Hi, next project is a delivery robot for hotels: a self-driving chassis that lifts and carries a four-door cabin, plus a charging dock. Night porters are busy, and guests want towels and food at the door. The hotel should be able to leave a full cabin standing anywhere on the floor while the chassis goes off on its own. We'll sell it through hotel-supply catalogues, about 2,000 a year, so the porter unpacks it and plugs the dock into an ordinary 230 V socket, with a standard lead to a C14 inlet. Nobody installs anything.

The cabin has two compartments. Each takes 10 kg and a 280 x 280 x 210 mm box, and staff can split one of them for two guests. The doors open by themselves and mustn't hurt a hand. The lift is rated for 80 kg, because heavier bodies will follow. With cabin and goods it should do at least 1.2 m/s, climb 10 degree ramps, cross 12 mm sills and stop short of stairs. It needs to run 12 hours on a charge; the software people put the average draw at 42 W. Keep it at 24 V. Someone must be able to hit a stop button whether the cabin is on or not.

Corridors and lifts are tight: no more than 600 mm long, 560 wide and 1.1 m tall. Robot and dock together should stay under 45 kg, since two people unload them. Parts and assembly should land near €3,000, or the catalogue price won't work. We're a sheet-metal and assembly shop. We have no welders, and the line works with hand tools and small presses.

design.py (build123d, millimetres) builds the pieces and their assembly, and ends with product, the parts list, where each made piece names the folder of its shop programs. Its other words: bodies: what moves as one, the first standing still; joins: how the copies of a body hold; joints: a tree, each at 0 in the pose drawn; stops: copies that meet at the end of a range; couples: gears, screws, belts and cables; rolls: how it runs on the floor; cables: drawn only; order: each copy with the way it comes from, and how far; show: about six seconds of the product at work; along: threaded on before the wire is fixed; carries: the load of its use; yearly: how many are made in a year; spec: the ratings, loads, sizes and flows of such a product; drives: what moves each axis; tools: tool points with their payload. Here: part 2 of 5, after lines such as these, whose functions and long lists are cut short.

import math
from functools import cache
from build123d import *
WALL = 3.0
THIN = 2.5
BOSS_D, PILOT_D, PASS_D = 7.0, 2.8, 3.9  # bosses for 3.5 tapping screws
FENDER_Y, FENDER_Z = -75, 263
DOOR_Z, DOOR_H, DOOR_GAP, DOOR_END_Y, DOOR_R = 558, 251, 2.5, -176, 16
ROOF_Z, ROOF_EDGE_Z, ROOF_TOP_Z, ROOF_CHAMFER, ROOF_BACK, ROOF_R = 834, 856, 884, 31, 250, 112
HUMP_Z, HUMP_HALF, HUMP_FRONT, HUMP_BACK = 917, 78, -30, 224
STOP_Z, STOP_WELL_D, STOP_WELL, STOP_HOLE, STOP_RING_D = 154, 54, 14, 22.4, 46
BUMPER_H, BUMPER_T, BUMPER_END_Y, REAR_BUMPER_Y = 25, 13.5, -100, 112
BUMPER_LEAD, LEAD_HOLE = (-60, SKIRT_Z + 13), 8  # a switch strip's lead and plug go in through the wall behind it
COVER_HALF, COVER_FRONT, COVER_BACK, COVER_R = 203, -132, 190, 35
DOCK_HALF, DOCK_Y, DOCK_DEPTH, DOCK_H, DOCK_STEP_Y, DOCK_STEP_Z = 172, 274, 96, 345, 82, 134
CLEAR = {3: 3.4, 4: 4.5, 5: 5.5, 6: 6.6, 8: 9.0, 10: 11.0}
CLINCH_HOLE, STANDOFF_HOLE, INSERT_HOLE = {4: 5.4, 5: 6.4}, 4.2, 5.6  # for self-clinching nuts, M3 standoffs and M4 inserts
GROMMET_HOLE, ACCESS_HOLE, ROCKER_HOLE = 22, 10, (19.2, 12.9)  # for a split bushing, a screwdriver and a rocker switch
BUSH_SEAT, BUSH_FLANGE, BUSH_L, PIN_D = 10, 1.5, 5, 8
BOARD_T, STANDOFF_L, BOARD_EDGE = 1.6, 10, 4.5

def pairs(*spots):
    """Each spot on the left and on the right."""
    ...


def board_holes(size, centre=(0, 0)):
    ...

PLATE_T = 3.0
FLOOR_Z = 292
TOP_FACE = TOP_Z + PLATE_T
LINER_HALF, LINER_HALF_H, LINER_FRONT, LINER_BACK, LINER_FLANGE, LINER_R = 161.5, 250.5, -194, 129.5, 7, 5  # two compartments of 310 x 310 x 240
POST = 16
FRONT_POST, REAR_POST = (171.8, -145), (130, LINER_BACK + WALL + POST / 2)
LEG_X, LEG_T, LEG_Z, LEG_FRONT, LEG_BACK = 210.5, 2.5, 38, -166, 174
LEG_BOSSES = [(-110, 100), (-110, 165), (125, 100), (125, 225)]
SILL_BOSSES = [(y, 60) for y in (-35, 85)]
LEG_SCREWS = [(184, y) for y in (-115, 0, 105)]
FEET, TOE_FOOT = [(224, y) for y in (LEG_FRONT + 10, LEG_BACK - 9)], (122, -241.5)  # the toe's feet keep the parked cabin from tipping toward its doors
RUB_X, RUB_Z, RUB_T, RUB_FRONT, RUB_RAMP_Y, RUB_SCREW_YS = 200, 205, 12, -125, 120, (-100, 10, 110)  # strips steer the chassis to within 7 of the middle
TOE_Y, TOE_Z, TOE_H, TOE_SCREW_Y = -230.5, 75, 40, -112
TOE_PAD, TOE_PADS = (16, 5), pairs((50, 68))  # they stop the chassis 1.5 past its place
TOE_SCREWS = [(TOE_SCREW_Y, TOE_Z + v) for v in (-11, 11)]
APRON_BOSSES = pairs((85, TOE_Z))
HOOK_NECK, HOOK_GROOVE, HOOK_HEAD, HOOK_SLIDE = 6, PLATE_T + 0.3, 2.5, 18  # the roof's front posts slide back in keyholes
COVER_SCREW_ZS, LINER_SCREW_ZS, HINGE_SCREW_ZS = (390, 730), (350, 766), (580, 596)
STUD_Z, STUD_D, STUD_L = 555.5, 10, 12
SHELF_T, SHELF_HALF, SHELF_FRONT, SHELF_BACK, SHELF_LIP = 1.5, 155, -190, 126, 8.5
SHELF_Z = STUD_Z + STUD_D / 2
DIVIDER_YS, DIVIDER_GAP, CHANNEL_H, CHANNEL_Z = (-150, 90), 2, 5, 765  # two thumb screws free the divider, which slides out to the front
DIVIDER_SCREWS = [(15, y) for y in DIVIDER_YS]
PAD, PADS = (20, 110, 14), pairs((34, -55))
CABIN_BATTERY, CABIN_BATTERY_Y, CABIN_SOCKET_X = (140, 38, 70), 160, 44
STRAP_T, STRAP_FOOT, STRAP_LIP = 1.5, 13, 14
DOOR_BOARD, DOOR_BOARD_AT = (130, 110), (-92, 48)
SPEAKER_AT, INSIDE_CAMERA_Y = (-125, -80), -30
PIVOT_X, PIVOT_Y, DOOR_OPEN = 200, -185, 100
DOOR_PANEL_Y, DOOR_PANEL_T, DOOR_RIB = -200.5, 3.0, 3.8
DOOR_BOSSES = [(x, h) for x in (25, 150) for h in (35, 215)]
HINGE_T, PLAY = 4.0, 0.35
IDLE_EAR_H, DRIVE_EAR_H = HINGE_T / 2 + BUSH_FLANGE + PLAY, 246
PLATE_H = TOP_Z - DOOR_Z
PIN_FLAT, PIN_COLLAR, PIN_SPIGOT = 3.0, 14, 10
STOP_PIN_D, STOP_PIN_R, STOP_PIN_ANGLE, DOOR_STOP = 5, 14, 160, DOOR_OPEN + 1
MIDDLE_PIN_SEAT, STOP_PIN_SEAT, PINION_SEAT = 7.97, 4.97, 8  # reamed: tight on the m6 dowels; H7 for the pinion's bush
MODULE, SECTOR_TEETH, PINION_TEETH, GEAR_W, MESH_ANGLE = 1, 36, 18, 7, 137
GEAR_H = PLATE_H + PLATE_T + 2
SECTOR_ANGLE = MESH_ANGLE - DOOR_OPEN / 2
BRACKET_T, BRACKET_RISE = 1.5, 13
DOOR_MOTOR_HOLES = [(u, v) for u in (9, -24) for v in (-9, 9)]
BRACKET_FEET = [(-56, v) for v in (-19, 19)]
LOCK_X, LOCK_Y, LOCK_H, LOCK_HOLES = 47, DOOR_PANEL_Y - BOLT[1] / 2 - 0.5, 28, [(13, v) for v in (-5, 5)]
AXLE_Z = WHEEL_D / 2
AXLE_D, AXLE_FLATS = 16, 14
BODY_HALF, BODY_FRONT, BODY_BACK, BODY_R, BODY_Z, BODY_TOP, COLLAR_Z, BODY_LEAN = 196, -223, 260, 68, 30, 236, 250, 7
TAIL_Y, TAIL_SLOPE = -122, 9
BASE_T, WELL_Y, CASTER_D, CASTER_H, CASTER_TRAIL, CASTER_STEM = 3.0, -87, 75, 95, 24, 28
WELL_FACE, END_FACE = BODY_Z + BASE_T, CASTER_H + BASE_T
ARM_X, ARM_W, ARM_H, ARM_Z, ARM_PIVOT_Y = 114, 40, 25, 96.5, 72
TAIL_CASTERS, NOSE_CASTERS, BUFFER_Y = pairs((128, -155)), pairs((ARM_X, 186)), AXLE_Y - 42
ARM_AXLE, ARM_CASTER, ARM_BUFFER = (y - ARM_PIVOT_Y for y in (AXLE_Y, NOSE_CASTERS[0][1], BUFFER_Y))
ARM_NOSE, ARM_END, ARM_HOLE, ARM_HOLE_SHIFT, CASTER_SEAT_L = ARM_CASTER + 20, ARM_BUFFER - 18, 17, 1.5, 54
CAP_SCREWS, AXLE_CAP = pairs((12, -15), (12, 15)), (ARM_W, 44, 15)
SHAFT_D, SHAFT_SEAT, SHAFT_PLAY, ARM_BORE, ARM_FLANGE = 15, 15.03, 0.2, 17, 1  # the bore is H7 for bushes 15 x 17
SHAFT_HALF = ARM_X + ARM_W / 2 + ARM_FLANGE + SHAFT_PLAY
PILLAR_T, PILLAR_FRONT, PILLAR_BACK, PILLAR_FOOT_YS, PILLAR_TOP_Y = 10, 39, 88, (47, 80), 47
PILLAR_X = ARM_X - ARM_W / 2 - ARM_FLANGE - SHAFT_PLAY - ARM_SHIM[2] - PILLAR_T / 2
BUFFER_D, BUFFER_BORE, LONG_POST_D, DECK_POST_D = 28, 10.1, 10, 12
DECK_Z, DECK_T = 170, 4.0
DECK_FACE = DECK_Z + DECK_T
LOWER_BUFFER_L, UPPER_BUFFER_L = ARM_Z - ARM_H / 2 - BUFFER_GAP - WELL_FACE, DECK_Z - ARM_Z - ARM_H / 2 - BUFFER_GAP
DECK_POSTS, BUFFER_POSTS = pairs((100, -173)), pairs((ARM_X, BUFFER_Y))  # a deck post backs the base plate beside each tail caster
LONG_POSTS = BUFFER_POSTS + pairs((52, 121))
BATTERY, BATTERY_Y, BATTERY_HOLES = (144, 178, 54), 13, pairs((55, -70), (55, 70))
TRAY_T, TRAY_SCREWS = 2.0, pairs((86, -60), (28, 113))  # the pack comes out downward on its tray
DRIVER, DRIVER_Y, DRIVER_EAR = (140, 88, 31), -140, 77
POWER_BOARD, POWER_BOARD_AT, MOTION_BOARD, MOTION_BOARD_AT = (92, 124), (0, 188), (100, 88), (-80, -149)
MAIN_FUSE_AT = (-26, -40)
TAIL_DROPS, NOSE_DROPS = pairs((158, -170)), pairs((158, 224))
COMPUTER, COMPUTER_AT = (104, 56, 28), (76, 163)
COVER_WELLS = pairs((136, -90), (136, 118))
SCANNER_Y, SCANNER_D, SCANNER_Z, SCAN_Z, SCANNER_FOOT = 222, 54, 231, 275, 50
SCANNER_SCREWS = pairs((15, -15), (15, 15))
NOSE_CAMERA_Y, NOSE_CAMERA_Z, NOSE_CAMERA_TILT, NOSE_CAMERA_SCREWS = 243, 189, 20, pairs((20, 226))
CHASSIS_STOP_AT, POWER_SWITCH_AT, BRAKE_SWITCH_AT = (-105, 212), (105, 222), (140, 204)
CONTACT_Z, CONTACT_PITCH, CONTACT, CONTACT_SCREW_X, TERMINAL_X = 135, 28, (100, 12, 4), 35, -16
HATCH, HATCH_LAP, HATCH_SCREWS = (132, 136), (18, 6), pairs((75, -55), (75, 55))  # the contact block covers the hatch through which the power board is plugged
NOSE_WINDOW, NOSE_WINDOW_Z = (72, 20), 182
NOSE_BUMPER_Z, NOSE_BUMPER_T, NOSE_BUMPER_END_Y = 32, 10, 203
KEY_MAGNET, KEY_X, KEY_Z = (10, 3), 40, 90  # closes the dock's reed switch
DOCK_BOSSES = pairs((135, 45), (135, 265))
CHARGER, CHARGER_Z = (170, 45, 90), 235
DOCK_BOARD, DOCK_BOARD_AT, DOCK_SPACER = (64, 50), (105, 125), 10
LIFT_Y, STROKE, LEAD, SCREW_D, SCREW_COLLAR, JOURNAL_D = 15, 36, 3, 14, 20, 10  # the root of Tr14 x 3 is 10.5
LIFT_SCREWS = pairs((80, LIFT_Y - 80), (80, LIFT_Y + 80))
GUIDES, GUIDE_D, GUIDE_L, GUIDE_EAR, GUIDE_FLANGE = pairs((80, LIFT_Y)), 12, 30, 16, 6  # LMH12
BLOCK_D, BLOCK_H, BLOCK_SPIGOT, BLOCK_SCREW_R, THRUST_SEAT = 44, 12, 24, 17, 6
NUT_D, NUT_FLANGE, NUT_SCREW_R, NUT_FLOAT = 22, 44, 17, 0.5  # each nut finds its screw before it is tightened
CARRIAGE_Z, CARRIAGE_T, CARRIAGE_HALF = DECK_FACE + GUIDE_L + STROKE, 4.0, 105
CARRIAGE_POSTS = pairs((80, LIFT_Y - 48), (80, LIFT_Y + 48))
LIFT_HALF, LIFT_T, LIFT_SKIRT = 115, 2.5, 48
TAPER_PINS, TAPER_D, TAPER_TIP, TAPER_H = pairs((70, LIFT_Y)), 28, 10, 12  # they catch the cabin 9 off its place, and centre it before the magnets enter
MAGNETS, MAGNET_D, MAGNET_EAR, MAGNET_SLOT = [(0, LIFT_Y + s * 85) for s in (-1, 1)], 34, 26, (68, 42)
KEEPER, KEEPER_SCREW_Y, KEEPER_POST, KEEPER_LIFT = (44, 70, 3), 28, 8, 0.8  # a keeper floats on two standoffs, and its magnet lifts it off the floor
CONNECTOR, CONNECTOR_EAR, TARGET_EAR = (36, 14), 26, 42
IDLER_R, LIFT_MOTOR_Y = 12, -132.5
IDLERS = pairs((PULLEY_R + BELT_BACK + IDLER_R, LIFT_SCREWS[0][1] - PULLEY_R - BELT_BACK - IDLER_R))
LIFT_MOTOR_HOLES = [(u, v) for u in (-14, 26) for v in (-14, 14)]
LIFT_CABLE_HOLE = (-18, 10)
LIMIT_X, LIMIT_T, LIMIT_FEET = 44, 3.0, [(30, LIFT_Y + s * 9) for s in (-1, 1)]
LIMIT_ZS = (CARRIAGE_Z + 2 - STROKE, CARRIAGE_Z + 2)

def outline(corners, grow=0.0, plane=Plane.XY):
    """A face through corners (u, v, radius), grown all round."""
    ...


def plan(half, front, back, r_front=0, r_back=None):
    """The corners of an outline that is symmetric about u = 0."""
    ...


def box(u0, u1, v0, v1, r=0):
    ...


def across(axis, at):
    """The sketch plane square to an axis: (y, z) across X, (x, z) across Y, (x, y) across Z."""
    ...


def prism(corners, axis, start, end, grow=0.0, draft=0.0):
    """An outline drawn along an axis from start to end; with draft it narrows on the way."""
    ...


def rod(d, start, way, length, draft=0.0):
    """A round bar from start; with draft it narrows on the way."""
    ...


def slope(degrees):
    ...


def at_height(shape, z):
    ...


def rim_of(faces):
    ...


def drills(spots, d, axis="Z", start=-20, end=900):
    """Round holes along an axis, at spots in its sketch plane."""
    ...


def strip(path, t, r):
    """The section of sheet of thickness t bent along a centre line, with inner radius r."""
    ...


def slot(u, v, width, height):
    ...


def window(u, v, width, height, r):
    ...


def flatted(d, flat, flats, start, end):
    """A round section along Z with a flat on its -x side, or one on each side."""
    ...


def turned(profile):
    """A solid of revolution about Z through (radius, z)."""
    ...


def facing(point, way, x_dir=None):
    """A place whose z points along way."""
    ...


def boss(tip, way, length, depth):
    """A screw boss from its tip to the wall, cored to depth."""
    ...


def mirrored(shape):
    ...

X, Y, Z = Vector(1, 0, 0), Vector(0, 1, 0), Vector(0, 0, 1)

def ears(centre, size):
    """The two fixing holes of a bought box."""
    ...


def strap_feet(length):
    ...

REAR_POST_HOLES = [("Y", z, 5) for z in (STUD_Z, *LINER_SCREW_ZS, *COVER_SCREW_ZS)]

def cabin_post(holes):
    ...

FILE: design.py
def make_rear_post():
    return cabin_post(REAR_POST_HOLES)


RUB_SCREWS, RUB_PILOT = [(y, RUB_Z) for y in RUB_SCREW_YS], 8


@cache
def make_right_leg():
    mid, front, back = LEG_X + LEG_T / 2, LEG_FRONT, LEG_BACK
    section = strip([(174, FLOOR_Z - LEG_T / 2), (mid, FLOOR_Z - LEG_T / 2), (mid, LEG_Z + LEG_T / 2), (231, LEG_Z + LEG_T / 2)], LEG_T, LEG_T)
    with BuildPart() as leg:
        add(prism(section, "Y", front, back))
        add(prism([(122, 300), (122, 255, 4), (back + 1, 222), (back + 1, 300)], "X", 100, 240), mode=Mode.SUBTRACT)
        add(prism([(front - 1, 300), (front - 1, 98), (COVER_FRONT, 150, 20), (COVER_FRONT, 300)], "X", 100, 240), mode=Mode.SUBTRACT)
        add([prism([(229, end), (240, end), (240, end + run), (231.5, end + run)], "Z", 30, 50) for end, run in ((front - 1, 25), (back + 1, -25))], mode=Mode.SUBTRACT)
        add([prism(c, "X", 205, 220) for c in (box(FENDER_Y, 92, 250, 280, 6), box(-85, 0, 85, 188, 20), box(20, 102, 85, 188, 20))], mode=Mode.SUBTRACT)
        add(drills(LEG_BOSSES + SILL_BOSSES + RUB_SCREWS, PASS_D, "X", 205, 220) + drills(TOE_SCREWS, CLEAR[4], "X", 205, 220), mode=Mode.SUBTRACT)
        add(drills(LEG_SCREWS, CLEAR[5], "Z", 280, 300) + drills(FEET, CLEAR[6], "Z", 30, 45), mode=Mode.SUBTRACT)
    return leg.part


def make_left_leg():
    return mirrored(make_right_leg())


def make_guide_strip():
    """Its ramp leads the chassis in. Origin at half height: turned over, it serves the left leg."""
    with BuildPart() as rail:
        add(prism([(RUB_X, RUB_FRONT, 3), (LEG_X, RUB_FRONT), (LEG_X, LEG_BACK), (LEG_X - 1.5, LEG_BACK), (RUB_X, RUB_RAMP_Y, 100)], "Z", -RUB_T / 2, RUB_T / 2))
        add(drills([(y, 0) for y in RUB_SCREW_YS], PILOT_D, "X", LEG_X - RUB_PILOT, LEG_X + 1), mode=Mode.SUBTRACT)
    return rail.part


def make_toe_bar():
    """Ties the legs together in front of the chassis, and carries the apron and two feet."""
    x, y, cut = LEG_X + 1.5 * LEG_T, TOE_Y + LEG_T / 2, 51
    tab = strip([(y, TOE_Z), (y, LEG_Z + LEG_T / 2), (TOE_FOOT[1] - 7, LEG_Z + LEG_T / 2)], LEG_T, LEG_T)
    with BuildPart() as bar:
        add(prism(strip([(-x, TOE_SCREW_Y + 8), (-x, y + cut), (cut - x, y), (x - cut, y), (x, y + cut), (x, TOE_SCREW_Y + 8)], LEG_T, LEG_T), "Z", TOE_Z - TOE_H / 2, TOE_Z + TOE_H / 2))
        add([prism(tab, "X", u - 14, u + 14) for u, _ in pairs(TOE_FOOT)])
        add(drills(APRON_BOSSES, PASS_D, "Y", -250, -220) + drills(TOE_SCREWS, CLINCH_HOLE[4], "X", -250, 250) + drills(pairs(TOE_FOOT), CLEAR[6], "Z", 30, 45), mode=Mode.SUBTRACT)
    return bar.part


def liner_form(grow=0.0):
    """The cargo room. Origin: between the rows."""
    return prism(plan(LINER_HALF, -LINER_HALF_H, LINER_HALF_H, LINER_R), "Y", LINER_FRONT - 1, LINER_BACK + grow, grow, 1)


LINER_BACK_HOLES = pairs(*[(REAR_POST[0], z - DOOR_Z) for z in (STUD_Z, *LINER_SCREW_ZS)])
INSIDE_CAMERA_D = 14


def liner_moulding():
    with BuildPart() as liner:
        add(liner_form(WALL))
        add(prism(plan(LINER_HALF, -LINER_HALF_H, LINER_HALF_H, LINER_R), "Y", LINER_FRONT, LINER_FRONT + WALL, WALL + LINER_FLANGE))
        add(liner_form(), mode=Mode.SUBTRACT)
        split(bisect_by=across("Y", LINER_FRONT), keep=Keep.BOTTOM)
        add(drills(LINER_BACK_HOLES, CLEAR[5], "Y", 120, 140), mode=Mode.SUBTRACT)
    return liner.part


def make_liner():
    with BuildPart() as liner:
        add(liner_moulding())
        add(drills([(FRONT_POST[1], STUD_Z - DOOR_Z)], CLEAR[5], "X", -200, 200), mode=Mode.SUBTRACT)
        add(drills([(0, INSIDE_CAMERA_Y)], INSIDE_CAMERA_D + 0.5, "Z", 200, 300), mode=Mode.SUBTRACT)
    return liner.part


def liner_wall(y):
    """How far the liner's outside lies above and below its middle."""
    return LINER_HALF_H + WALL - (y - LINER_FRONT + 1) * slope(1)


def make_liner_pad():
    with BuildPart() as pad:
        extrude(outline(window(0, 0, *PAD[:2], 5)), PAD[2])
    return pad.part


DOOR_SEAL = (5, 480, 4)  # soft open-cell foam, pressed by 0.5 and under 0.8 N m; it quiets the leaves, and the cargo room isn't tight


def make_door_seal():
    with BuildPart() as seal:
        extrude(outline(window(0, 0, *DOOR_SEAL[:2], 2)), DOOR_SEAL[2])
    return seal.part


def tray(half, front, back, t, r, lip_depth):
    """Sheet with its top at z = 0 and all four edges bent down; the corners stay open."""
    inset = r + t + 0.5
    with BuildPart() as body:
        add(prism(strip([(-half + t / 2, -lip_depth), (-half + t / 2, -t / 2), (half - t / 2, -t / 2), (half - t / 2, -lip_depth)], t, r), "Y", front + inset, back - inset))
        add(prism(strip([(front + t / 2, -lip_depth), (front + t / 2, -t / 2), (back - t / 2, -t / 2), (back - t / 2, -lip_depth)], t, r), "X", -half + inset, half - inset))
    return body.part


def make_shelf():
    """Its notches drop over the studs."""
    notch = lambda u: box(u - STUD_D / 2 - 0.5, u + STUD_D / 2 + 0.5, -30, 2)
    with BuildPart() as shelf:
        add(tray(SHELF_HALF, SHELF_FRONT, SHELF_BACK, SHELF_T, 1.5, SHELF_LIP))
        add([prism(notch(FRONT_POST[1]), "X", s * (SHELF_HALF - 3.5), s * 170) for s in (-1, 1)], mode=Mode.SUBTRACT)
        add([prism(notch(s * REAR_POST[0]), "Y", SHELF_BACK - 3.5, 140) for s in (-1, 1)], mode=Mode.SUBTRACT)
        add(drills(DIVIDER_SCREWS, CLINCH_HOLE[4]), mode=Mode.SUBTRACT)
    return shelf.part


def make_divider():
    """Its top follows the ceiling's draft, and its back reaches into the channel on the liner's back."""
    front, back = SHELF_FRONT + 4, LINER_BACK - DIVIDER_GAP
    top = lambda y: DOOR_Z + liner_wall(y) - WALL - DIVIDER_GAP - SHELF_Z - SHELF_T
    with BuildPart() as divider:
        add(prism(strip([(0, LINER_HALF_H), (0, SHELF_T / 2), (25, SHELF_T / 2)], SHELF_T, 1.5), "Y", front, back))
        add(prism([(front, -5), (SHELF_BACK - 12, -5), (SHELF_BACK - 12, 12), (back, 26), (back, top(back), 10), (front, top(front), 10)], "X", -5, 30), mode=Mode.INTERSECT)
        add(drills(DIVIDER_SCREWS, CLEAR[4]), mode=Mode.SUBTRACT)
    return divider.part


def make_shelf_stud():
    r, bore = STUD_D / 2, CLEAR[5] / 2
    return turned([(bore, 0), (r, 0), (r, STUD_L - 0.5), (r - 0.5, STUD_L), (bore, STUD_L)])


def strap(length, breadth, height, width, hole):
    """A hat over a battery, with a lip down each of its other sides."""
    x, y, foot, mid = length / 2 + 0.5 + STRAP_T / 2, breadth / 2 + 0.3 + STRAP_T / 2, length / 2 + STRAP_FOOT + 9, STRAP_T / 2
    with BuildPart() as body:
        add(prism(strip([(-foot, mid), (-x, mid), (-x, height + mid), (x, height + mid), (x, mid), (foot, mid)], STRAP_T, 1.5), "Y", -width / 2, width / 2))
        add(prism(strip([(-y, height - STRAP_LIP), (-y, height + mid), (y, height + mid), (y, height - STRAP_LIP)], STRAP_T, 1.5), "X", -20, 20))
        add(drills([(u, 0) for u in strap_feet(length)], hole), mode=Mode.SUBTRACT)
    return body.part


def make_cabin_battery_strap():
    with BuildPart() as hat:
        add(strap(*CABIN_BATTERY, 30, CLEAR[3]))
        add([prism(window(x, 0, 32, 20, 5), "Z", 60, 80) for x, _ in pairs((CABIN_SOCKET_X, 0))], mode=Mode.SUBTRACT)  # over the pack's socket, either way round
    return hat.part


def make_keeper():
    """The steel that a holding magnet draws on."""
    with BuildPart() as keeper:
        extrude(outline(window(0, 0, *KEEPER[:2], 6)), KEEPER[2])
        add(drills([(0, s * KEEPER_SCREW_Y) for s in (-1, 1)], CLEAR[4]), mode=Mode.SUBTRACT)
    return keeper.part


# name: diameter, length, thread of each end
SPACERS = {"Roof post": (10, ROOF_TOP_Z - WALL - TOP_FACE, 4), "Hump post": (10, HUMP_Z - WALL - TOP_FACE, 4),
           "Deck post": (DECK_POST_D, DECK_Z - END_FACE, 5), "Long post": (LONG_POST_D, DECK_Z - WELL_FACE, 5), "Rocker shaft": (SHAFT_D, 2 * SHAFT_HALF, 6),
           "Carriage post": (DECK_POST_D, FLOOR_Z - LIFT_T - CARRIAGE_Z - CARRIAGE_T, 5), "Guide rod": (GUIDE_D, CARRIAGE_Z - DECK_Z, 5)}
TAP_DRILL = {3: 2.5, 4: 3.3, 5: 4.2, 6: 5.0}
THREAD_L, THREAD_RUNOUT, EDGE = 13, 4, 0.5


def tapped_end(d, m):
    r, core, deep = d / 2, TAP_DRILL[m] / 2, THREAD_L + THREAD_RUNOUT
    return [(0, deep + 0.6 * core), (core, deep), (core, THREAD_L), (m / 2, THREAD_L), (m / 2, 0), (r - EDGE, 0), (r, EDGE)]


def spacer(name):
    d, length, m = SPACERS[name]
    end = tapped_end(d, m)
    return turned(end + [(u, length - z) for u, z in end[::-1]])


def make_roof_post():
    """Tapped at the top; its lower end is a button for the keyhole."""
    d, length, m = SPACERS["Roof post"]
    r, neck, end = d / 2, HOOK_NECK / 2, -HOOK_GROOVE - HOOK_HEAD
    button = [(0, end), (r - EDGE, end), (r, end + EDGE), (r, -HOOK_GROOVE), (neck, -HOOK_GROOVE), (neck, 0), (r, 0)]
    return turned(button + [(u, length - z) for u, z in tapped_end(d, m)[::-1]])


def make_hump_post():
    return spacer("Hump post")


def board(size):
    with BuildPart() as pcb:
        extrude(outline(window(0, 0, *size, 3)), BOARD_T)
        add(drills(board_holes(size), 3.2), mode=Mode.SUBTRACT)
    return pcb.part


def make_door_board():
    return board(DOOR_BOARD)


# ---- Door hinges and drives
def on_door(door, x, y, h, way=1, angle=0):
    """A place on the upper right door's drive, carried over to another door."""
    sx, sz = door
    return facing((sx * x, y, DOOR_Z + sz * h), Z * (sz * way), (sx * math.cos(math.radians(angle)), math.sin(math.radians(angle)), 0))


def from_pivot(reach, aside, angle):
    return tuple(Vector(PIVOT_X, PIVOT_Y) + Vector(reach, aside).rotate(Axis.Z, angle))[:2]


STOP_PIN = from_pivot(STOP_PIN_R, 0, STOP_PIN_ANGLE)


@cache
def make_door_panel_a():
    """The leaf's inner panel with both hinge ears; the idle ear's tail meets the stop pin. Origin as for the skin."""
    t, y, bend = DOOR_PANEL_T, DOOR_PANEL_Y, 2 * DOOR_PANEL_T
    section = strip([(-170, IDLE_EAR_H + t / 2), (y + t / 2, IDLE_EAR_H + t / 2), (y + t / 2, DRIVE_EAR_H - t / 2), (-170, DRIVE_EAR_H - t / 2)], t, t)
    tail = [(*from_pivot(STOP_PIN_R + u, -STOP_PIN_D / 2, STOP_PIN_ANGLE - DOOR_STOP), r) for u, r in ((3, 1.5), (-3.8, 0.8))]
    ear = [(176, -191, 3), (176, y - 1), (193, y - 1), (193, y + bend + 1, 0), (206.5, -190.8, 8), (215, -176.5, 2), *tail, (200, -176.4, 5)]
    low, high = IDLE_EAR_H + bend + 2, DRIVE_EAR_H - bend - 2
    catch = [(LOCK_X + 16, high, 3), (LOCK_X + 10, DOOR_H, 3), (LOCK_X - 10, DOOR_H, 3), (LOCK_X - 16, high, 3)]  # meets the bolt
    with BuildPart() as panel:
        add(prism(section, "X", 170, 215))
        add(prism(ear, "Z", 0, 260), mode=Mode.INTERSECT)
        add(prism([(8, low, 6), (176, low), (176, high), *catch, (8, high, 6)], "Y", y, y + t))
        add(drills(DOOR_BOSSES, PASS_D, "Y", y - 1, y + 3) + drills([(PIVOT_X, PIVOT_Y)], BUSH_SEAT, "Z", 0, 20), mode=Mode.SUBTRACT)
        add(Location((PIVOT_X, PIVOT_Y, 0), (0, 0, SECTOR_ANGLE)) * flatted(PIN_SPIGOT + 0.2, PIN_FLAT + 0.1, 2, 230, 260), mode=Mode.SUBTRACT)
    return panel.part


def make_door_panel_b():
    return mirrored(make_door_panel_a())


@cache
def make_right_hinge_bracket():
    """Carries the hinge pin and the stop pin between the rows. Origin: between the rows, on the cabin's axis."""
    face, x0, x1 = FRONT_POST[1] - POST / 2, FRONT_POST[0] - POST / 2 + 1.5, FRONT_POST[0] + POST / 2
    tongue = [(x0, face + 1), (x0, -181, 6), (206.5, -195.5, 7), (208.5, -180.5, 7), (186, -174, 6), (x1, -165, 6), (x1, face + 1)]
    with BuildPart() as bracket:
        add(prism(strip([(-200, 0), (face - HINGE_T / 2, 0), (face - HINGE_T / 2, HINGE_SCREW_ZS[1] - DOOR_Z + 9)], HINGE_T, HINGE_T), "X", 160, 215))
        add(prism(tongue, "Z", -10, 60), mode=Mode.INTERSECT)
        add(drills([(PIVOT_X, PIVOT_Y)], MIDDLE_PIN_SEAT) + drills([STOP_PIN], STOP_PIN_SEAT), mode=Mode.SUBTRACT)
        add(drills([(FRONT_POST[0], z - DOOR_Z) for z in HINGE_SCREW_ZS], 4, "Y", -165, -150), mode=Mode.SUBTRACT)  # tapped M4
    return bracket.part


def make_left_hinge_bracket():
    return mirrored(make_right_hinge_bracket())


def make_bush():
    """The flange's working face is z = 0."""
    bore, seat = PIN_D / 2 + 0.1, BUSH_SEAT / 2 + 0.045
    return turned([(bore, 0.3), (bore + 0.3, 0), (7, 0), (7, BUSH_FLANGE), (seat, BUSH_FLANGE), (seat, BUSH_L - 0.4), (seat - 0.3, BUSH_L), (bore, BUSH_L)])


PIN_START, PIN_JOURNAL, PIN_SEAT = PLAY - DOOR_PANEL_T, PLATE_H - BUSH_FLANGE - PLAY - DRIVE_EAR_H, GEAR_H - DRIVE_EAR_H
PIN_END, PIN_THREAD, PIN_R = PIN_SEAT + GEAR_W - PLAY, 9, PIN_D / 2 - 0.02
PIN_PROFILE = [(PIN_SPIGOT / 2 - 0.3, PIN_START), (PIN_SPIGOT / 2, PIN_START + 0.3), (PIN_SPIGOT / 2, 0), (PIN_COLLAR / 2, 0), (PIN_COLLAR / 2, PIN_JOURNAL), (PIN_R, PIN_JOURNAL), (PIN_R, PIN_END - EDGE), (PIN_R - EDGE, PIN_END)]


def make_hinge_pin():
    """Two flats at each end carry the torque from the sector to the ear, which lies under z = 0: 4 N m where the motor's clutch slips."""
    core = TAP_DRILL[4] / 2
    with BuildPart() as pin:
        add(turned(PIN_PROFILE + [(2, PIN_END), (2, PIN_END - PIN_THREAD), (core, PIN_END - PIN_THREAD), (core, PIN_START + PIN_THREAD), (2, PIN_START + PIN_THREAD), (2, PIN_START)]))
        add([prism(box(s * PIN_FLAT, s * 9, -9, 9), "Z", *span) for span in ((-5, 0), (PIN_SEAT, 40)) for s in (-1, 1)], mode=Mode.SUBTRACT)
    return pin.part


def tooth_edges(teeth, angles):
    """Involute teeth, 20 degrees, with 0.1 of backlash in the pair, from root to root."""
    pitch = MODULE * teeth / 2
    base, tip, root = pitch * math.cos(math.radians(20)), pitch + MODULE, pitch - 1.25 * MODULE
    involute = lambda a: math.tan(a) - a
    half = lambda r: (math.pi * MODULE / 2 - 0.05) / (2 * pitch) + involute(math.radians(20)) - involute(math.acos(min(base / r, 1)))
    polar = lambda r, a: Vector(r * math.cos(a), r * math.sin(a))
    edges, step = [], 2 * math.pi / teeth
    for a in map(math.radians, angles):
        up, down = ([polar(r, a + s * half(r)) for r in (base, (base + pitch) / 2, pitch, (pitch + tip) / 2, tip)] for s in (-1, 1))
        gap, foot = [polar(root, a + s * step / 2) for s in (-1, 1)], [polar(root, a + s * (half(base) + 0.1 / root)) for s in (-1, 1)]
        edges += [Edge.make_line(gap[0], foot[0]), Edge.make_line(foot[0], up[0]), Edge.make_spline(up), Edge.make_line(up[-1], down[-1]),
                  Edge.make_spline(down[::-1]), Edge.make_line(down[0], foot[1]), Edge.make_line(foot[1], gap[1])]
    return edges


def sector_outline():
    teeth = tooth_edges(SECTOR_TEETH, [(k - 5.5) * 360 / SECTOR_TEETH for k in range(12)])
    first, last, hub = teeth[0] @ 0, teeth[-1] @ 1, 7
    a, b = (Vector(hub, 0).rotate(Axis.Z, s * 125) for s in (1, -1))
    return Face(Wire(teeth + [Edge.make_line(last, a), Edge.make_three_point_arc(a, (-hub, 0), b), Edge.make_line(b, first)]))


def pinion_outline():
    return Face(Wire(tooth_edges(PINION_TEETH, [k * 360 / PINION_TEETH for k in range(PINION_TEETH)])))


SECTOR_BORE, PINION_BORE = (PIN_D + 0.1, PIN_FLAT + 0.05, 2), (6.06, 2.53, 1)  # the pinion is set with retaining compound on the gear motor's 6 mm D shaft


def make_door_sector():
    with BuildPart() as sector:
        extrude(sector_outline(), GEAR_W, dir=Z)
        add(flatted(*SECTOR_BORE, -1, 9), mode=Mode.SUBTRACT)
    return sector.part


def make_door_pinion():
    with BuildPart() as pinion:
        extrude(pinion_outline(), GEAR_W, dir=Z)
        add(flatted(*PINION_BORE, -1, 9), mode=Mode.SUBTRACT)
    return pinion.part


def make_door_motor_bracket():
    """Origin: on the plate, under the pinion."""
    mid = BRACKET_T / 2
    with BuildPart() as bracket:
        add(prism(strip([(-66, mid), (-41, mid), (-41, BRACKET_RISE - mid), (13.5, BRACKET_RISE - mid)], BRACKET_T, 1.5), "Y", -25, 25))
        add(prism([(-66, -25, 4), (-30, -25, 4), (-5, -13.5, 4), (13.5, -13.5, 4), (13.5, 13.5, 4), (-5, 13.5, 4), (-30, 25, 4), (-66, 25, 4)], "Z", -1, 20), mode=Mode.INTERSECT)
        add(drills(DOOR_MOTOR_HOLES + BRACKET_FEET, CLEAR[3]) + drills([(0, 0)], 10), mode=Mode.SUBTRACT)
    return bracket.part


# ---- Chassis
DRIVER_SCREWS = pairs((DRIVER_EAR, DRIVER_Y))
PILLAR_FEET, PILLAR_TOPS = pairs(*[(PILLAR_X, y) for y in PILLAR_FOOT_YS]), pairs((PILLAR_X, PILLAR_TOP_Y))
BASE_STANDOFFS, DECK_STANDOFFS = board_holes(POWER_BOARD, POWER_BOARD_AT), board_holes(MOTION_BOARD, MOTION_BOARD_AT)


def both_sides(side):
    """A closed outline from its right half."""
    return side + [(-x, y, r) for x, y, r in side[::-1]]


def make_base_plate():
    """Raised over the tail casters, open under the battery, and narrow between the nose casters."""
    low, high, riser = BODY_Z + BASE_T / 2, CASTER_H + BASE_T / 2, WELL_Y - BASE_T / 2
    side = [(158, -186, 30), (158, -122, 10), (138, -104, 10), (138, BUFFER_Y + 16, 8), (97, BUFFER_Y + 16, 8), (97, 106, 8), (48, 146, 10), (48, BODY_BACK - 9, 6)]
    openings = [window(0, BATTERY_Y, BATTERY[0] + 4, BATTERY[1] + 4, 6), window(0, DRIVER_Y - 1, 116, 52, 12), window(*POWER_BOARD_AT, 60, 92, 12)]
    with BuildPart() as plate:
        add(prism(strip([(BODY_FRONT, high), (riser, high), (riser, low), (BODY_BACK, low)], BASE_T, 3), "X", -200, 200))
        add(prism(both_sides(side), "Z", 0, 120), mode=Mode.INTERSECT)
        add([prism(opening, "Z", 0, 120) for opening in openings], mode=Mode.SUBTRACT)
        add(drills(TAIL_CASTERS, CLEAR[10]) + drills(DECK_POSTS + LONG_POSTS + PILLAR_FEET, CLEAR[5]), mode=Mode.SUBTRACT)
        add(drills(TRAY_SCREWS + DRIVER_SCREWS, CLINCH_HOLE[5]) + drills(BASE_STANDOFFS, STANDOFF_HOLE), mode=Mode.SUBTRACT)
    return plate.part


def make_battery_tray():
    (ear_x, ear_y), (tab_x, tab_y) = TRAY_SCREWS[1::2]
    half, front, back = BATTERY[0] / 2 + 7, BATTERY_Y - BATTERY[1] / 2 - 6, BATTERY_Y + BATTERY[1] / 2 + 6
    with BuildPart() as plate:
        extrude(outline(both_sides([(ear_x + 9, front, 8), (ear_x + 9, ear_y + 10, 6), (half, ear_y + 24, 6), (half, back, 6), (tab_x + 16, back, 4), (tab_x + 8, tab_y + 9, 4)])), TRAY_T)
        add(drills(TRAY_SCREWS + [(u, BATTERY_Y + v) for u, v in BATTERY_HOLES], CLEAR[5]), mode=Mode.SUBTRACT)
    return plate.part


# start and way of each tapped hole in a pillar's edges
PILLAR_THREADS = [((y, WELL_FACE, PILLAR_T / 2), (0, 1, 0)) for y in PILLAR_FOOT_YS] + [((PILLAR_TOP_Y, DECK_Z, PILLAR_T / 2), (0, -1, 0))]
PILLAR_SET_SCREW = ((PILLAR_BACK, ARM_Z, PILLAR_T / 2), (-1, 0, 0))


def make_pillar():
    """Takes the deck's load down to the rocker shaft. It lies flat: its x and y are the robot's y and z."""
    with BuildPart() as pillar:
        extrude(outline([(PILLAR_FRONT, WELL_FACE), (PILLAR_BACK, WELL_FACE), (PILLAR_BACK, ARM_Z + 14, 10), (ARM_PIVOT_Y - 2, ARM_Z + 40, 10), (ARM_PIVOT_Y - 2, DECK_Z), (PILLAR_FRONT, DECK_Z)]), PILLAR_T)
        add(drills([(ARM_PIVOT_Y, ARM_Z)], SHAFT_SEAT) + [rod(4, *PILLAR_SET_SCREW, PILLAR_BACK - ARM_PIVOT_Y)], mode=Mode.SUBTRACT)
        add([hole for place in PILLAR_THREADS for hole in (rod(5, *place, THREAD_L), rod(TAP_DRILL[5], *place, THREAD_L + THREAD_RUNOUT))], mode=Mode.SUBTRACT)
    return pillar.part


def make_rocker_shaft():
    return spacer("Rocker shaft")


AXLE_SEAT, CASTER_SEAT = AXLE_Z + AXLE_FLATS / 2 - ARM_Z, CASTER_H - ARM_Z
ARM_POCKET = (0, 46, 26, 54, 7)

def make_swing_arm():
    """Origin: on the pivot. The hub motor's flatted axle lies in the cross slot, and the caster under the nose."""
    with BuildPart() as arm:
        extrude(outline(plan(ARM_W / 2, ARM_END, ARM_NOSE)), ARM_H / 2, both=True)
        add(prism(window(0, ARM_AXLE, 60, AXLE_D + 0.1, 0), "Z", -20, AXLE_SEAT), mode=Mode.SUBTRACT)
        add(prism(box(-30, 30, ARM_NOSE - CASTER_SEAT_L, 200), "Z", -20, CASTER_SEAT), mode=Mode.SUBTRACT)
        add(prism(window(*ARM_POCKET), "Z", -20, 20), mode=Mode.SUBTRACT)
        add(drills([(0, ARM_BUFFER - ARM_HOLE_SHIFT)], ARM_HOLE) + drills([(0, ARM_CASTER)], CLEAR[10]), mode=Mode.SUBTRACT)
        add(drills([(u, ARM_AXLE + v) for u, v in CAP_SCREWS], 6) + drills([(0, 0)], ARM_BORE, "X", -30, 30), mode=Mode.SUBTRACT)
    return arm.part


CAP_GROOVE = 1.0


def make_axle_cap():
    with BuildPart() as cap:
        extrude(outline(window(0, 0, *AXLE_CAP[:2], 0)), AXLE_CAP[2])
        add(prism(window(0, 0, 60, AXLE_D + 0.1, 0), "Z", -1, CAP_GROOVE), mode=Mode.SUBTRACT)
        add(drills(CAP_SCREWS, CLEAR[6]), mode=Mode.SUBTRACT)
    return cap.part


def sleeve(outer, bore, length):
    with BuildPart() as body:
        with BuildSketch():
            Circle(outer / 2)
            Circle(bore / 2, mode=Mode.SUBTRACT)
        extrude(amount=length)
    return body.part


def make_lower_buffer():
    return sleeve(BUFFER_D, BUFFER_BORE, LOWER_BUFFER_L)


def make_upper_buffer():
    return sleeve(BUFFER_D, BUFFER_BORE, UPPER_BUFFER_L)


def make_deck_post():
    return spacer("Deck post")


def make_long_post():
    return spacer("Long post")


def make_power_board():
    with BuildPart() as pcb:
        add(board(POWER_BOARD))
        add(drills([MAIN_FUSE_AT], 2.4), mode=Mode.SUBTRACT)  # for the fuse holder's peg
    return pcb.part


def make_motion_board():
    return board(MOTION_BOARD)


BLOCK_SCREWS = [(x, y + s * BLOCK_SCREW_R) for x, y in LIFT_SCREWS for s in (-1, 1)]
GUIDE_SCREWS = [(x, y + s * GUIDE_EAR) for x, y in GUIDES for s in (-1, 1)]
LIFT_MOTOR_SCREWS = [(u, LIFT_MOTOR_Y + v) for u, v in LIFT_MOTOR_HOLES]
DECK_UNIT_SCREWS = ears(COMPUTER_AT, COMPUTER) + pairs((SCANNER_FOOT, SCANNER_Y)) + NOSE_CAMERA_SCREWS


def make_deck():
    side = [(166, -196, 35), (166, -78, 10), (138, -58, 10), (138, 88, 10), (166, 108, 10), (166, 245, 30)]
    lightening = [(-15, -44, 66, 56), (-15, 68, 66, 64), (-70, 175, 100, 60), (76, 163, 80, 40), (-62, -156, 34, 50), (-148, -135, 24.5, 44), (57, -168, 44, 30), *pairs((105, 223, 70, 24.5))]
    with BuildPart() as deck:
        extrude(outline(both_sides(side)), DECK_T)
        add(drills(LIFT_SCREWS, BLOCK_SPIGOT + 0.2) + drills(GUIDES, GUIDE_D + 2) + drills(BLOCK_SCREWS, CLEAR[4]), mode=Mode.SUBTRACT)
        add(drills(GUIDE_SCREWS, 4) + drills(COVER_WELLS + DECK_UNIT_SCREWS + LIMIT_FEET + TAIL_DROPS + NOSE_DROPS, 3), mode=Mode.SUBTRACT)  # tapped
        add(drills(DECK_POSTS + LONG_POSTS + PILLAR_TOPS, CLEAR[5]) + drills(IDLERS, 6.2) + drills([LIFT_CABLE_HOLE], GROMMET_HOLE) + drills(DECK_STANDOFFS, STANDOFF_HOLE), mode=Mode.SUBTRACT)
        add([prism(slot(x, y, CLEAR[4], 9), "Z", -1, 5) for x, y in LIFT_MOTOR_SCREWS] + [prism(slot(0, LIFT_MOTOR_Y, 15, 19), "Z", -1, 5)], mode=Mode.SUBTRACT)  # slots tension the belt
        add([prism(window(*w, 12), "Z", -1, 5) for w in lightening], mode=Mode.SUBTRACT)
    return deck.part


BLOCK_BORES = ((23.99, THRUST_SEAT, BLOCK_H), (16, 1, THRUST_SEAT), (18.99, -DECK_T, 1))  # seats for a 51100 and a 6800, M7


def make_bearing_block():
    r, spigot, (thrust, waist, radial) = BLOCK_D / 2, BLOCK_SPIGOT / 2, (b[0] / 2 for b in BLOCK_BORES)
    with BuildPart() as block:
        add(turned([(radial + EDGE, -DECK_T), (spigot - EDGE, -DECK_T), (spigot, EDGE - DECK_T), (spigot, 0), (r, 0), (r, BLOCK_H - EDGE), (r - EDGE, BLOCK_H), (thrust + EDGE, BLOCK_H),
                    (thrust, BLOCK_H - EDGE), (thrust, THRUST_SEAT), (waist, THRUST_SEAT), (waist, 1), (radial, 1), (radial, EDGE - DECK_T)]))
        add(drills([(0, s * BLOCK_SCREW_R) for s in (-1, 1)], 4), mode=Mode.SUBTRACT)
    return block.part


NUT_SCREWS = [(x + s * NUT_SCREW_R, y) for x, y in LIFT_SCREWS for s in (-1, 1)]


def make_carriage():
    with BuildPart() as carriage:
        extrude(outline(window(0, LIFT_Y, 2 * CARRIAGE_HALF, 2 * CARRIAGE_HALF - 8, 12)), CARRIAGE_T)
        add(prism(window(0, LIFT_Y, 112, 150, 15), "Z", -1, 5), mode=Mode.SUBTRACT)
        add(drills(LIFT_SCREWS, NUT_D + 3 * NUT_FLOAT) + drills(NUT_SCREWS, 4 + 2 * NUT_FLOAT), mode=Mode.SUBTRACT)
        add(drills(GUIDES + CARRIAGE_POSTS, CLEAR[5]) + drills(PILLAR_TOPS, ACCESS_HOLE), mode=Mode.SUBTRACT)
    return carriage.part


def make_carriage_post():
    return spacer("Carriage post")


def make_guide_rod():
    return spacer("Guide rod")


PLATE_EARS = [(x + s * MAGNET_EAR, y) for x, y in MAGNETS for s in (-1, 1)] + pairs((CONNECTOR_EAR, LIFT_Y))


def make_lift_plate():
    with BuildPart() as plate:
        add(tray(LIFT_HALF, LIFT_Y - LIFT_HALF, LIFT_Y + LIFT_HALF, LIFT_T, 2.5, LIFT_SKIRT))
        add(drills(CARRIAGE_POSTS + TAPER_PINS, CLEAR[5]) + drills(PLATE_EARS, CLEAR[4]) + drills(MAGNETS, MAGNET_D + 1), mode=Mode.SUBTRACT)
        add(prism(window(0, LIFT_Y, CONNECTOR[0] + 1, CONNECTOR[1] + 1, 2), "Z", -5, 1), mode=Mode.SUBTRACT)
    return plate.part


TAPER_PROFILE = [(TAPER_D / 2, 0), (TAPER_D / 2, PLATE_T), (TAPER_TIP / 2, TAPER_H)]


def make_taper_pin():
    return turned([(2.5, 0), *TAPER_PROFILE, (2.5, TAPER_H)])


def make_limit_bracket():
    """Origin: on the deck. Each switch is set by swinging it on its screw."""
    mid = LIMIT_T / 2
    with BuildPart() as bracket:
        add(prism(strip([(22, mid), (LIMIT_X - mid, mid), (LIMIT_X - mid, LIMIT_ZS[1] - DECK_FACE + 8)], LIMIT_T, 4), "Y", LIFT_Y - 16, LIFT_Y + 16))
        add(drills(LIMIT_FEET, CLEAR[3]) + drills([(LIFT_Y - 9, z - DECK_FACE) for z in LIMIT_ZS], 3, "X", 35, 50), mode=Mode.SUBTRACT)
    return bracket.part


def make_scanner_bracket():
    top, leg, foot = SCANNER_Z - DECK_FACE - 1, SCANNER_FOOT - 13, SCANNER_FOOT + 9
    with BuildPart() as bracket:
        add(prism(strip([(-foot, 1), (-leg, 1), (-leg, top), (leg, top), (leg, 1), (foot, 1)], 2, 2), "Y", -23, 23))
        add(drills(SCANNER_SCREWS + pairs((SCANNER_FOOT, 0)), CLEAR[3]) + drills([(0, 0)], 16), mode=Mode.SUBTRACT)
    return bracket.part


REAR_FACE = Location((0, BODY_BACK - (CONTACT_Z - BODY_Z) * slope(1), CONTACT_Z), (-89, 0, 0))  # z out of the cover's back, y down


@cache
def body_form(inset=0.0):
    """Its tail leans in and its top slopes down there, clear of the cabin's stop button, sonars and door motors."""
    with BuildPart() as body:
        loft([outline(plan(BODY_HALF, BODY_FRONT + rise * slope(BODY_LEAN), BODY_BACK, BODY_R), -inset - rise * slope(1), across("Z", BODY_Z + rise))
              for rise in (-BODY_Z, COLLAR_Z - BODY_Z)], ruled=True)
        add(prism([(300, -50), (300, BODY_TOP), (TAIL_Y, BODY_TOP, 40), (TAIL_Y - 150, BODY_TOP - 150 * slope(TAIL_SLOPE)), (TAIL_Y - 150, -50)], "X", -250, 250, -inset), mode=Mode.INTERSECT)
        fillet(rim_of(body.faces().filter_by(lambda f: f.normal_at().Z > 0.5)), 6 - inset)
        add(prism(window(0, LIFT_Y, 2 * LIFT_HALF + 22, 2 * LIFT_HALF + 22, 14), "Z", BODY_TOP - 4, COLLAR_Z - inset, -inset, 6))
        add([rod(15 + 2 * inset, (x, y, DECK_FACE + THIN - inset), Z, 62, -1.1) for x, y in COVER_WELLS], mode=Mode.SUBTRACT)
    return body.part


NOSE_LEAD_Z = NOSE_BUMPER_Z + 13


def contact_openings():
    """What the side core forms in the cover's nose."""
    inserts = [(x, CONTACT_Z - v * math.cos(math.radians(1))) for x, v in HATCH_SCREWS]
    return [prism(window(0, CONTACT_Z, *HATCH, 6), "Y", 250, 300), *drills(inserts, INSERT_HOLE, "Y", 250, 300), *drills([(0, NOSE_LEAD_Z)], LEAD_HOLE, "Y", 250, 300)]


def make_chassis_cover():
    with BuildPart() as cover:
        add(body_form())
        add(body_form(THIN), mode=Mode.SUBTRACT)
        split(bisect_by=across("Z", BODY_Z), keep=Keep.TOP)
        add(prism(window(0, LIFT_Y, 2 * LIFT_HALF + 6, 2 * LIFT_HALF + 6, 6), "Z", BODY_TOP, 260), mode=Mode.SUBTRACT)
        add(drills(COVER_WELLS, PASS_D, "Z", DECK_Z, 200) + drills([(0, SCANNER_Y)], SCANNER_D + 3, "Z", 225, 240) + drills([CHASSIS_STOP_AT], STOP_HOLE, "Z", 225, 240), mode=Mode.SUBTRACT)
        add([prism(window(*spot, *ROCKER_HOLE, 0), "Z", 225, 240) for spot in (POWER_SWITCH_AT, BRAKE_SWITCH_AT)], mode=Mode.SUBTRACT)
        add(contact_openings(), mode=Mode.SUBTRACT)
    return cover.part


CONTACT_SPOTS = pairs(*[(CONTACT_SCREW_X, s * CONTACT_PITCH / 2) for s in (-1, 1)])
DOCKING_EYE_D = 8


TERMINALS, CONTACT_SEAT = [(TERMINAL_X, s * CONTACT_PITCH / 2) for s in (-1, 1)], WALL - 0.6


def make_contact_block():
    """Behind each contact a window lets its lead's terminal lie on the bare brass."""
    with BuildPart() as block:
        extrude(outline(window(0, 0, *[size + 2 * lap for size, lap in zip(HATCH, HATCH_LAP)], 8)), WALL)
        add([prism(window(0, s * CONTACT_PITCH / 2, CONTACT[0] + 0.8, CONTACT[1] + 0.4, 0.4), "Z", CONTACT_SEAT, 5) for s in (-1, 1)], mode=Mode.SUBTRACT)
        add([prism(window(x + 3, y, 18, 9, 3), "Z", -1, 5) for x, y in TERMINALS] + [prism(window(0, CONTACT_Z - NOSE_WINDOW_Z, *NOSE_WINDOW, 3), "Z", -1, 5)], mode=Mode.SUBTRACT)
        add(drills(CONTACT_SPOTS, CLEAR[3]) + drills(HATCH_SCREWS, CLEAR[4]), mode=Mode.SUBTRACT)
        add(drills([(0, 0)], DOCKING_EYE_D + 0.2) + drills([(KEY_X, CONTACT_Z - KEY_Z)], KEY_MAGNET[0] + 0.2), mode=Mode.SUBTRACT)
    return block.part


def make_nose_window():
    with BuildPart() as pane:
        extrude(outline(window(0, 0, *NOSE_WINDOW, 3), -0.05), 2)
    return pane.part


def make_charging_contact():
    with BuildPart() as contact:
        extrude(outline(window(0, 0, *CONTACT[:2], 0)), CONTACT[2])
        add(drills([*pairs((CONTACT_SCREW_X, 0)), (TERMINAL_X, 0)], 3), mode=Mode.SUBTRACT)
    return contact.part


def nose_band(grow, z0, z1, end_y, draft=0.0):
    """The cover's nose, grown all round, from end_y on. Origin: on the bumper's lower edge."""
    nose = prism(plan(BODY_HALF, 0, BODY_BACK, 0, BODY_R), "Z", z0, z1, grow - (NOSE_BUMPER_Z - BODY_Z) * slope(1), draft)
    return nose & prism(box(-300, 300, end_y, 300), "Z", -5, 30)


def nose_slot(grow=0.0, z0=-1):
    return nose_band(6.5 + grow, z0, 17, NOSE_BUMPER_END_Y + 20 - grow) - nose_band(3.5 - grow, -2, 18, 0)


def nose_bumper_room():
    return [nose_slot(), prism(window(0, BODY_BACK, LEAD_HOLE, 9, 0), "Z", -1, 17)]


def make_chassis_bumper():
    """Wraps the nose's corners, and takes a switch strip from below."""
    with BuildPart() as bumper:
        add(nose_band(NOSE_BUMPER_T, 0, BUMPER_H, NOSE_BUMPER_END_Y))
        fillet([e for z in (0, BUMPER_H) for e in at_height(bumper, z) if e.center().Y > NOSE_BUMPER_END_Y + 1], 2.5)
        add(prism(both_sides([(BODY_HALF + 0.5, NOSE_BUMPER_END_Y, 0), (BODY_HALF + 20, 300, 0)]), "Z", -5, 30), mode=Mode.INTERSECT)
        add([nose_band(0, 0, BUMPER_H, 0, 1), *nose_bumper_room()], mode=Mode.SUBTRACT)
    return bumper.part


# ---- Dock. Origin: on the floor, in the middle of the face that the robot meets
def dock_form(inset=0.0):
    with BuildPart() as body:
        add(prism(plan(DOCK_HALF, 0, DOCK_H, 6, 14), "Y", DOCK_DEPTH + 30, inset, 30 * slope(1) - inset, 1))
        add(prism([(0, -20), (200, -20), (200, DOCK_H + 8), (0, DOCK_H - 1, 55)], "X", -200, 200, -inset), mode=Mode.INTERSECT)
    return body.part


INLET_AT, ELECTRODE = (48, 82), (120, 50)


def dock_side_openings():
    """The vents, and the IEC 60320 C14 inlet's cut-out, which the side core forms."""
    return [prism(c, "X", -220, -160) for c in [*[slot(30, 122 + 11 * k, 28, 4) for k in range(7)], window(*INLET_AT, 20, 27.5, 1.5)]]


def dock_step():
    return prism([(DOCK_STEP_Y, -50), (300, -50), (300, 500), (DOCK_DEPTH, 500), (DOCK_DEPTH, DOCK_STEP_Z + 6), (DOCK_STEP_Y, DOCK_STEP_Z)], "X", -300, 300)


DOCK_BOSS_Y = 15


def make_dock_shell():
    with BuildPart() as shell:
        add(dock_form())
        add(dock_form(THIN), mode=Mode.SUBTRACT)
        add([dock_step(), *dock_side_openings()], mode=Mode.SUBTRACT)
        add(prism(window(0, CONTACT_Z, *ELECTRODE, 4), "Y", -1, 4, 0.2), mode=Mode.SUBTRACT)
        add([boss((x, DOCK_BOSS_Y, z), -Y, DOCK_BOSS_Y - 2, 12.5) for x, z in DOCK_BOSSES], mode=Mode.ADD)
    return shell.part


def dock_back_form(inset=0.0):
    with BuildPart() as body:
        add(prism(plan(250, -60, 420), "Y", DOCK_STEP_Y - THIN + inset, 140))
        add([rod(16 - 2 * inset, (x, DOCK_BOSS_Y + inset, z), Y, DOCK_STEP_Y - DOCK_BOSS_Y, -3) for x, z in DOCK_BOSSES])
    return body.part


def make_dock_back():
    with BuildPart() as back:
        add(dock_back_form())
        add(dock_back_form(THIN), mode=Mode.SUBTRACT)
        add(prism(plan(DOCK_HALF, 0, DOCK_H, 6, 14), "Y", 0, DOCK_STEP_Y, -THIN - 0.8), mode=Mode.INTERSECT)
        add(drills(DOCK_BOSSES, PASS_D, "Y", 0, 30) + drills(pairs((60, CHARGER_Z)), CLEAR[4], "Y", 70, 90), mode=Mode.SUBTRACT)
        add(drills(board_holes(DOCK_BOARD, DOCK_BOARD_AT), CLEAR[3], "Y", 70, 90), mode=Mode.SUBTRACT)
    return back.part


def make_dock_board():
    return board(DOCK_BOARD)


# ---- Standard parts
def screw(d, length, head_d, head_h, shape):
    """The origin is under the head; the shank points to -z."""
    tip = [(0, -length), (0.3, -length), (d / 2, 0.8 * d - length)] if shape == "tapping" else [(0, -length), (0.39 * d, -length), (d / 2, 0.11 * d - length)]
    top = {"cap": (0.9, 0.9), "button": (0.2, 0.55), "tapping": (0.55, 0.65)}[shape]
    with BuildPart() as body:
        add(turned(tip + [(d / 2, 0), (head_d / 2, 0), (head_d / 2, top[0] * head_h), (top[1] * head_d / 2, head_h), (0, head_h)]))
        with BuildSketch(Plane.XY.offset(head_h)):
            RegularPolygon(0.3 * d, 6, major_radius=False)
        extrude(amount=-0.55 * head_h, mode=Mode.SUBTRACT)
    return body.part


def button_screw(m, length):
    return screw(m, length, *{3: (5.7, 1.65), 4: (7.6, 2.2), 5: (9.5, 2.75), 6: (10.5, 3.3)}[m], "button")


def countersunk_screw(m, length):
    with BuildPart() as body:
        add(turned([(0, -length), (0.39 * m, -length), (m / 2, 0.11 * m - length), (m / 2, -0.62 * m), (1.12 * m, 0), (0, 0)]))
        with BuildSketch():
            RegularPolygon(m / 3, 6, major_radius=False)
        extrude(amount=-0.4 * m, mode=Mode.SUBTRACT)
    return body.part


def tapping_screw(length):
    return screw(3.5, length, 6.6, 2.9, "tapping")


def nut(m, flats, height):
    with BuildPart() as body:
        with BuildSketch():
            RegularPolygon(flats / 2, 6, major_radius=False)
            Circle(m / 2, mode=Mode.SUBTRACT)
        extrude(amount=height)
    return body.part


def lock_nut(m, flats, height, collar):
    """ISO 7040, with its nylon insert."""
    with BuildPart() as body:
        add(nut(m, flats, height))
        add(turned([(m / 2, height), (0.47 * flats, height), (0.4 * flats, height + collar), (m / 2, height + collar)]))
    return body.part


def flanged_screw():
    """ISO 7380-2 M3 x 6, for plastics on metal."""
    with BuildPart() as body:
        add([button_screw(3, 6), rod(6.9, (0, 0, 0), Z, 0.7)])
    return body.part


def clinch_nut(m):
    shank, r = CLINCH_HOLE[m] / 2, {4: 3.95, 5: 4.35}[m]
    return turned([(m / 2, -0.9), (shank, -0.9), (shank, 0), (r, 0), (r, 2), (m / 2, 2)])


def grommet(wall):
    """A split snap bushing, with its barb behind the wall."""
    r, catch = GROMMET_HOLE / 2, -wall - 0.2
    return turned([(r - 1.2, catch - 2), (r - 0.4, catch - 2), (r + 0.4, catch), (r - 0.05, catch), (r - 0.05, 0), (r + 1.2, 0), (r + 1.2, 1.2), (r - 1.2, 1.2)])


def make_pinion_bush():
    """6 x 8 x 4; its flange lies on z = 0."""
    seat = PINION_SEAT / 2 + 0.03
    return turned([(3.03, -3), (seat - 0.3, -3), (seat, -2.6), (seat, 0), (6, 0), (6, 1), (3.03, 1)])


def make_arm_bush():
    """15 x 17 x 12; the flange's working face is z = 0."""
    bore, seat = SHAFT_D / 2 + 0.03, ARM_BORE / 2 + 0.025
    return turned([(bore, 0), (11.5, 0), (11.5, ARM_FLANGE), (seat, ARM_FLANGE), (seat, 11.5), (seat - 0.3, 12), (bore, 12)])


def make_hatch_insert():
    """Its head lies inside the wall, on z = 0."""
    seat = INSERT_HOLE / 2 + 0.02
    return turned([(2, 0.3 - THIN), (seat, 0.3 - THIN), (seat, 0), (4.5, 0), (4.5, 3), (2, 3)])


def make_terminal():
    """A ring terminal on z = 0, its barrel bent up."""
    with BuildPart() as lug:
        add([prism(slot(2.5, 0, 12, 7), "Z", 0, 0.8), rod(4, (6.5, 0, 0), Z, 11)])
        add(drills([(0, 0)], 3.2), mode=Mode.SUBTRACT)
    return lug.part


def make_thumb_screw():
    return turned([(0, -6), (1.6, -6), (2, -5.6), (2, 0), (7, 0), (7, 4, 0.5), (0, 4)])


def make_divider_guide():
    with BuildPart() as channel:
        add(prism(box(-4, 4, 0, CHANNEL_H), "Y", -30, 30))
        add(prism(box(-1.5, 1.5, 1, 14), "Y", -31, 31), mode=Mode.SUBTRACT)
    return channel.part


def tie_mount(side, loop_half, loop_top, band):
    """A mount on z = 0, with its tie round the cables."""
    loop = box(-loop_half, loop_half, 2.5, loop_top, 2)
    with BuildPart() as tie:
        extrude(outline(window(0, 0, side, side, 3)), 2.5)
        add(prism(loop, "Y", -band / 2, band / 2, 1.2) - prism(loop, "Y", -3, 3))
    return tie.part


def make_loom_tie():
    return tie_mount(28, 12, 21.7, 4.8)


def make_lead_tie():
    return tie_mount(13, 2.5, 7.5, 2.5)


def make_set_screw():
    return turned([(0, -6), (1.5, -6), (2, -5.5), (2, 0), (0, 0)])


def disc(d, height):
    return turned([(0, 0), (d / 2, 0), (d / 2, height), (0, height)])


def make_toe_pad():
    r, height = TOE_PAD[0] / 2, TOE_PAD[1]
    return turned([(0, -height), (0.85 * r, -height), (r, 0), (0, 0)])


def dowel(d, length):
    return turned([(0, 0), (0.4 * d, 0), (d / 2, 0.1 * d), (d / 2, length - 0.1 * d), (0.4 * d, length), (0, length)])
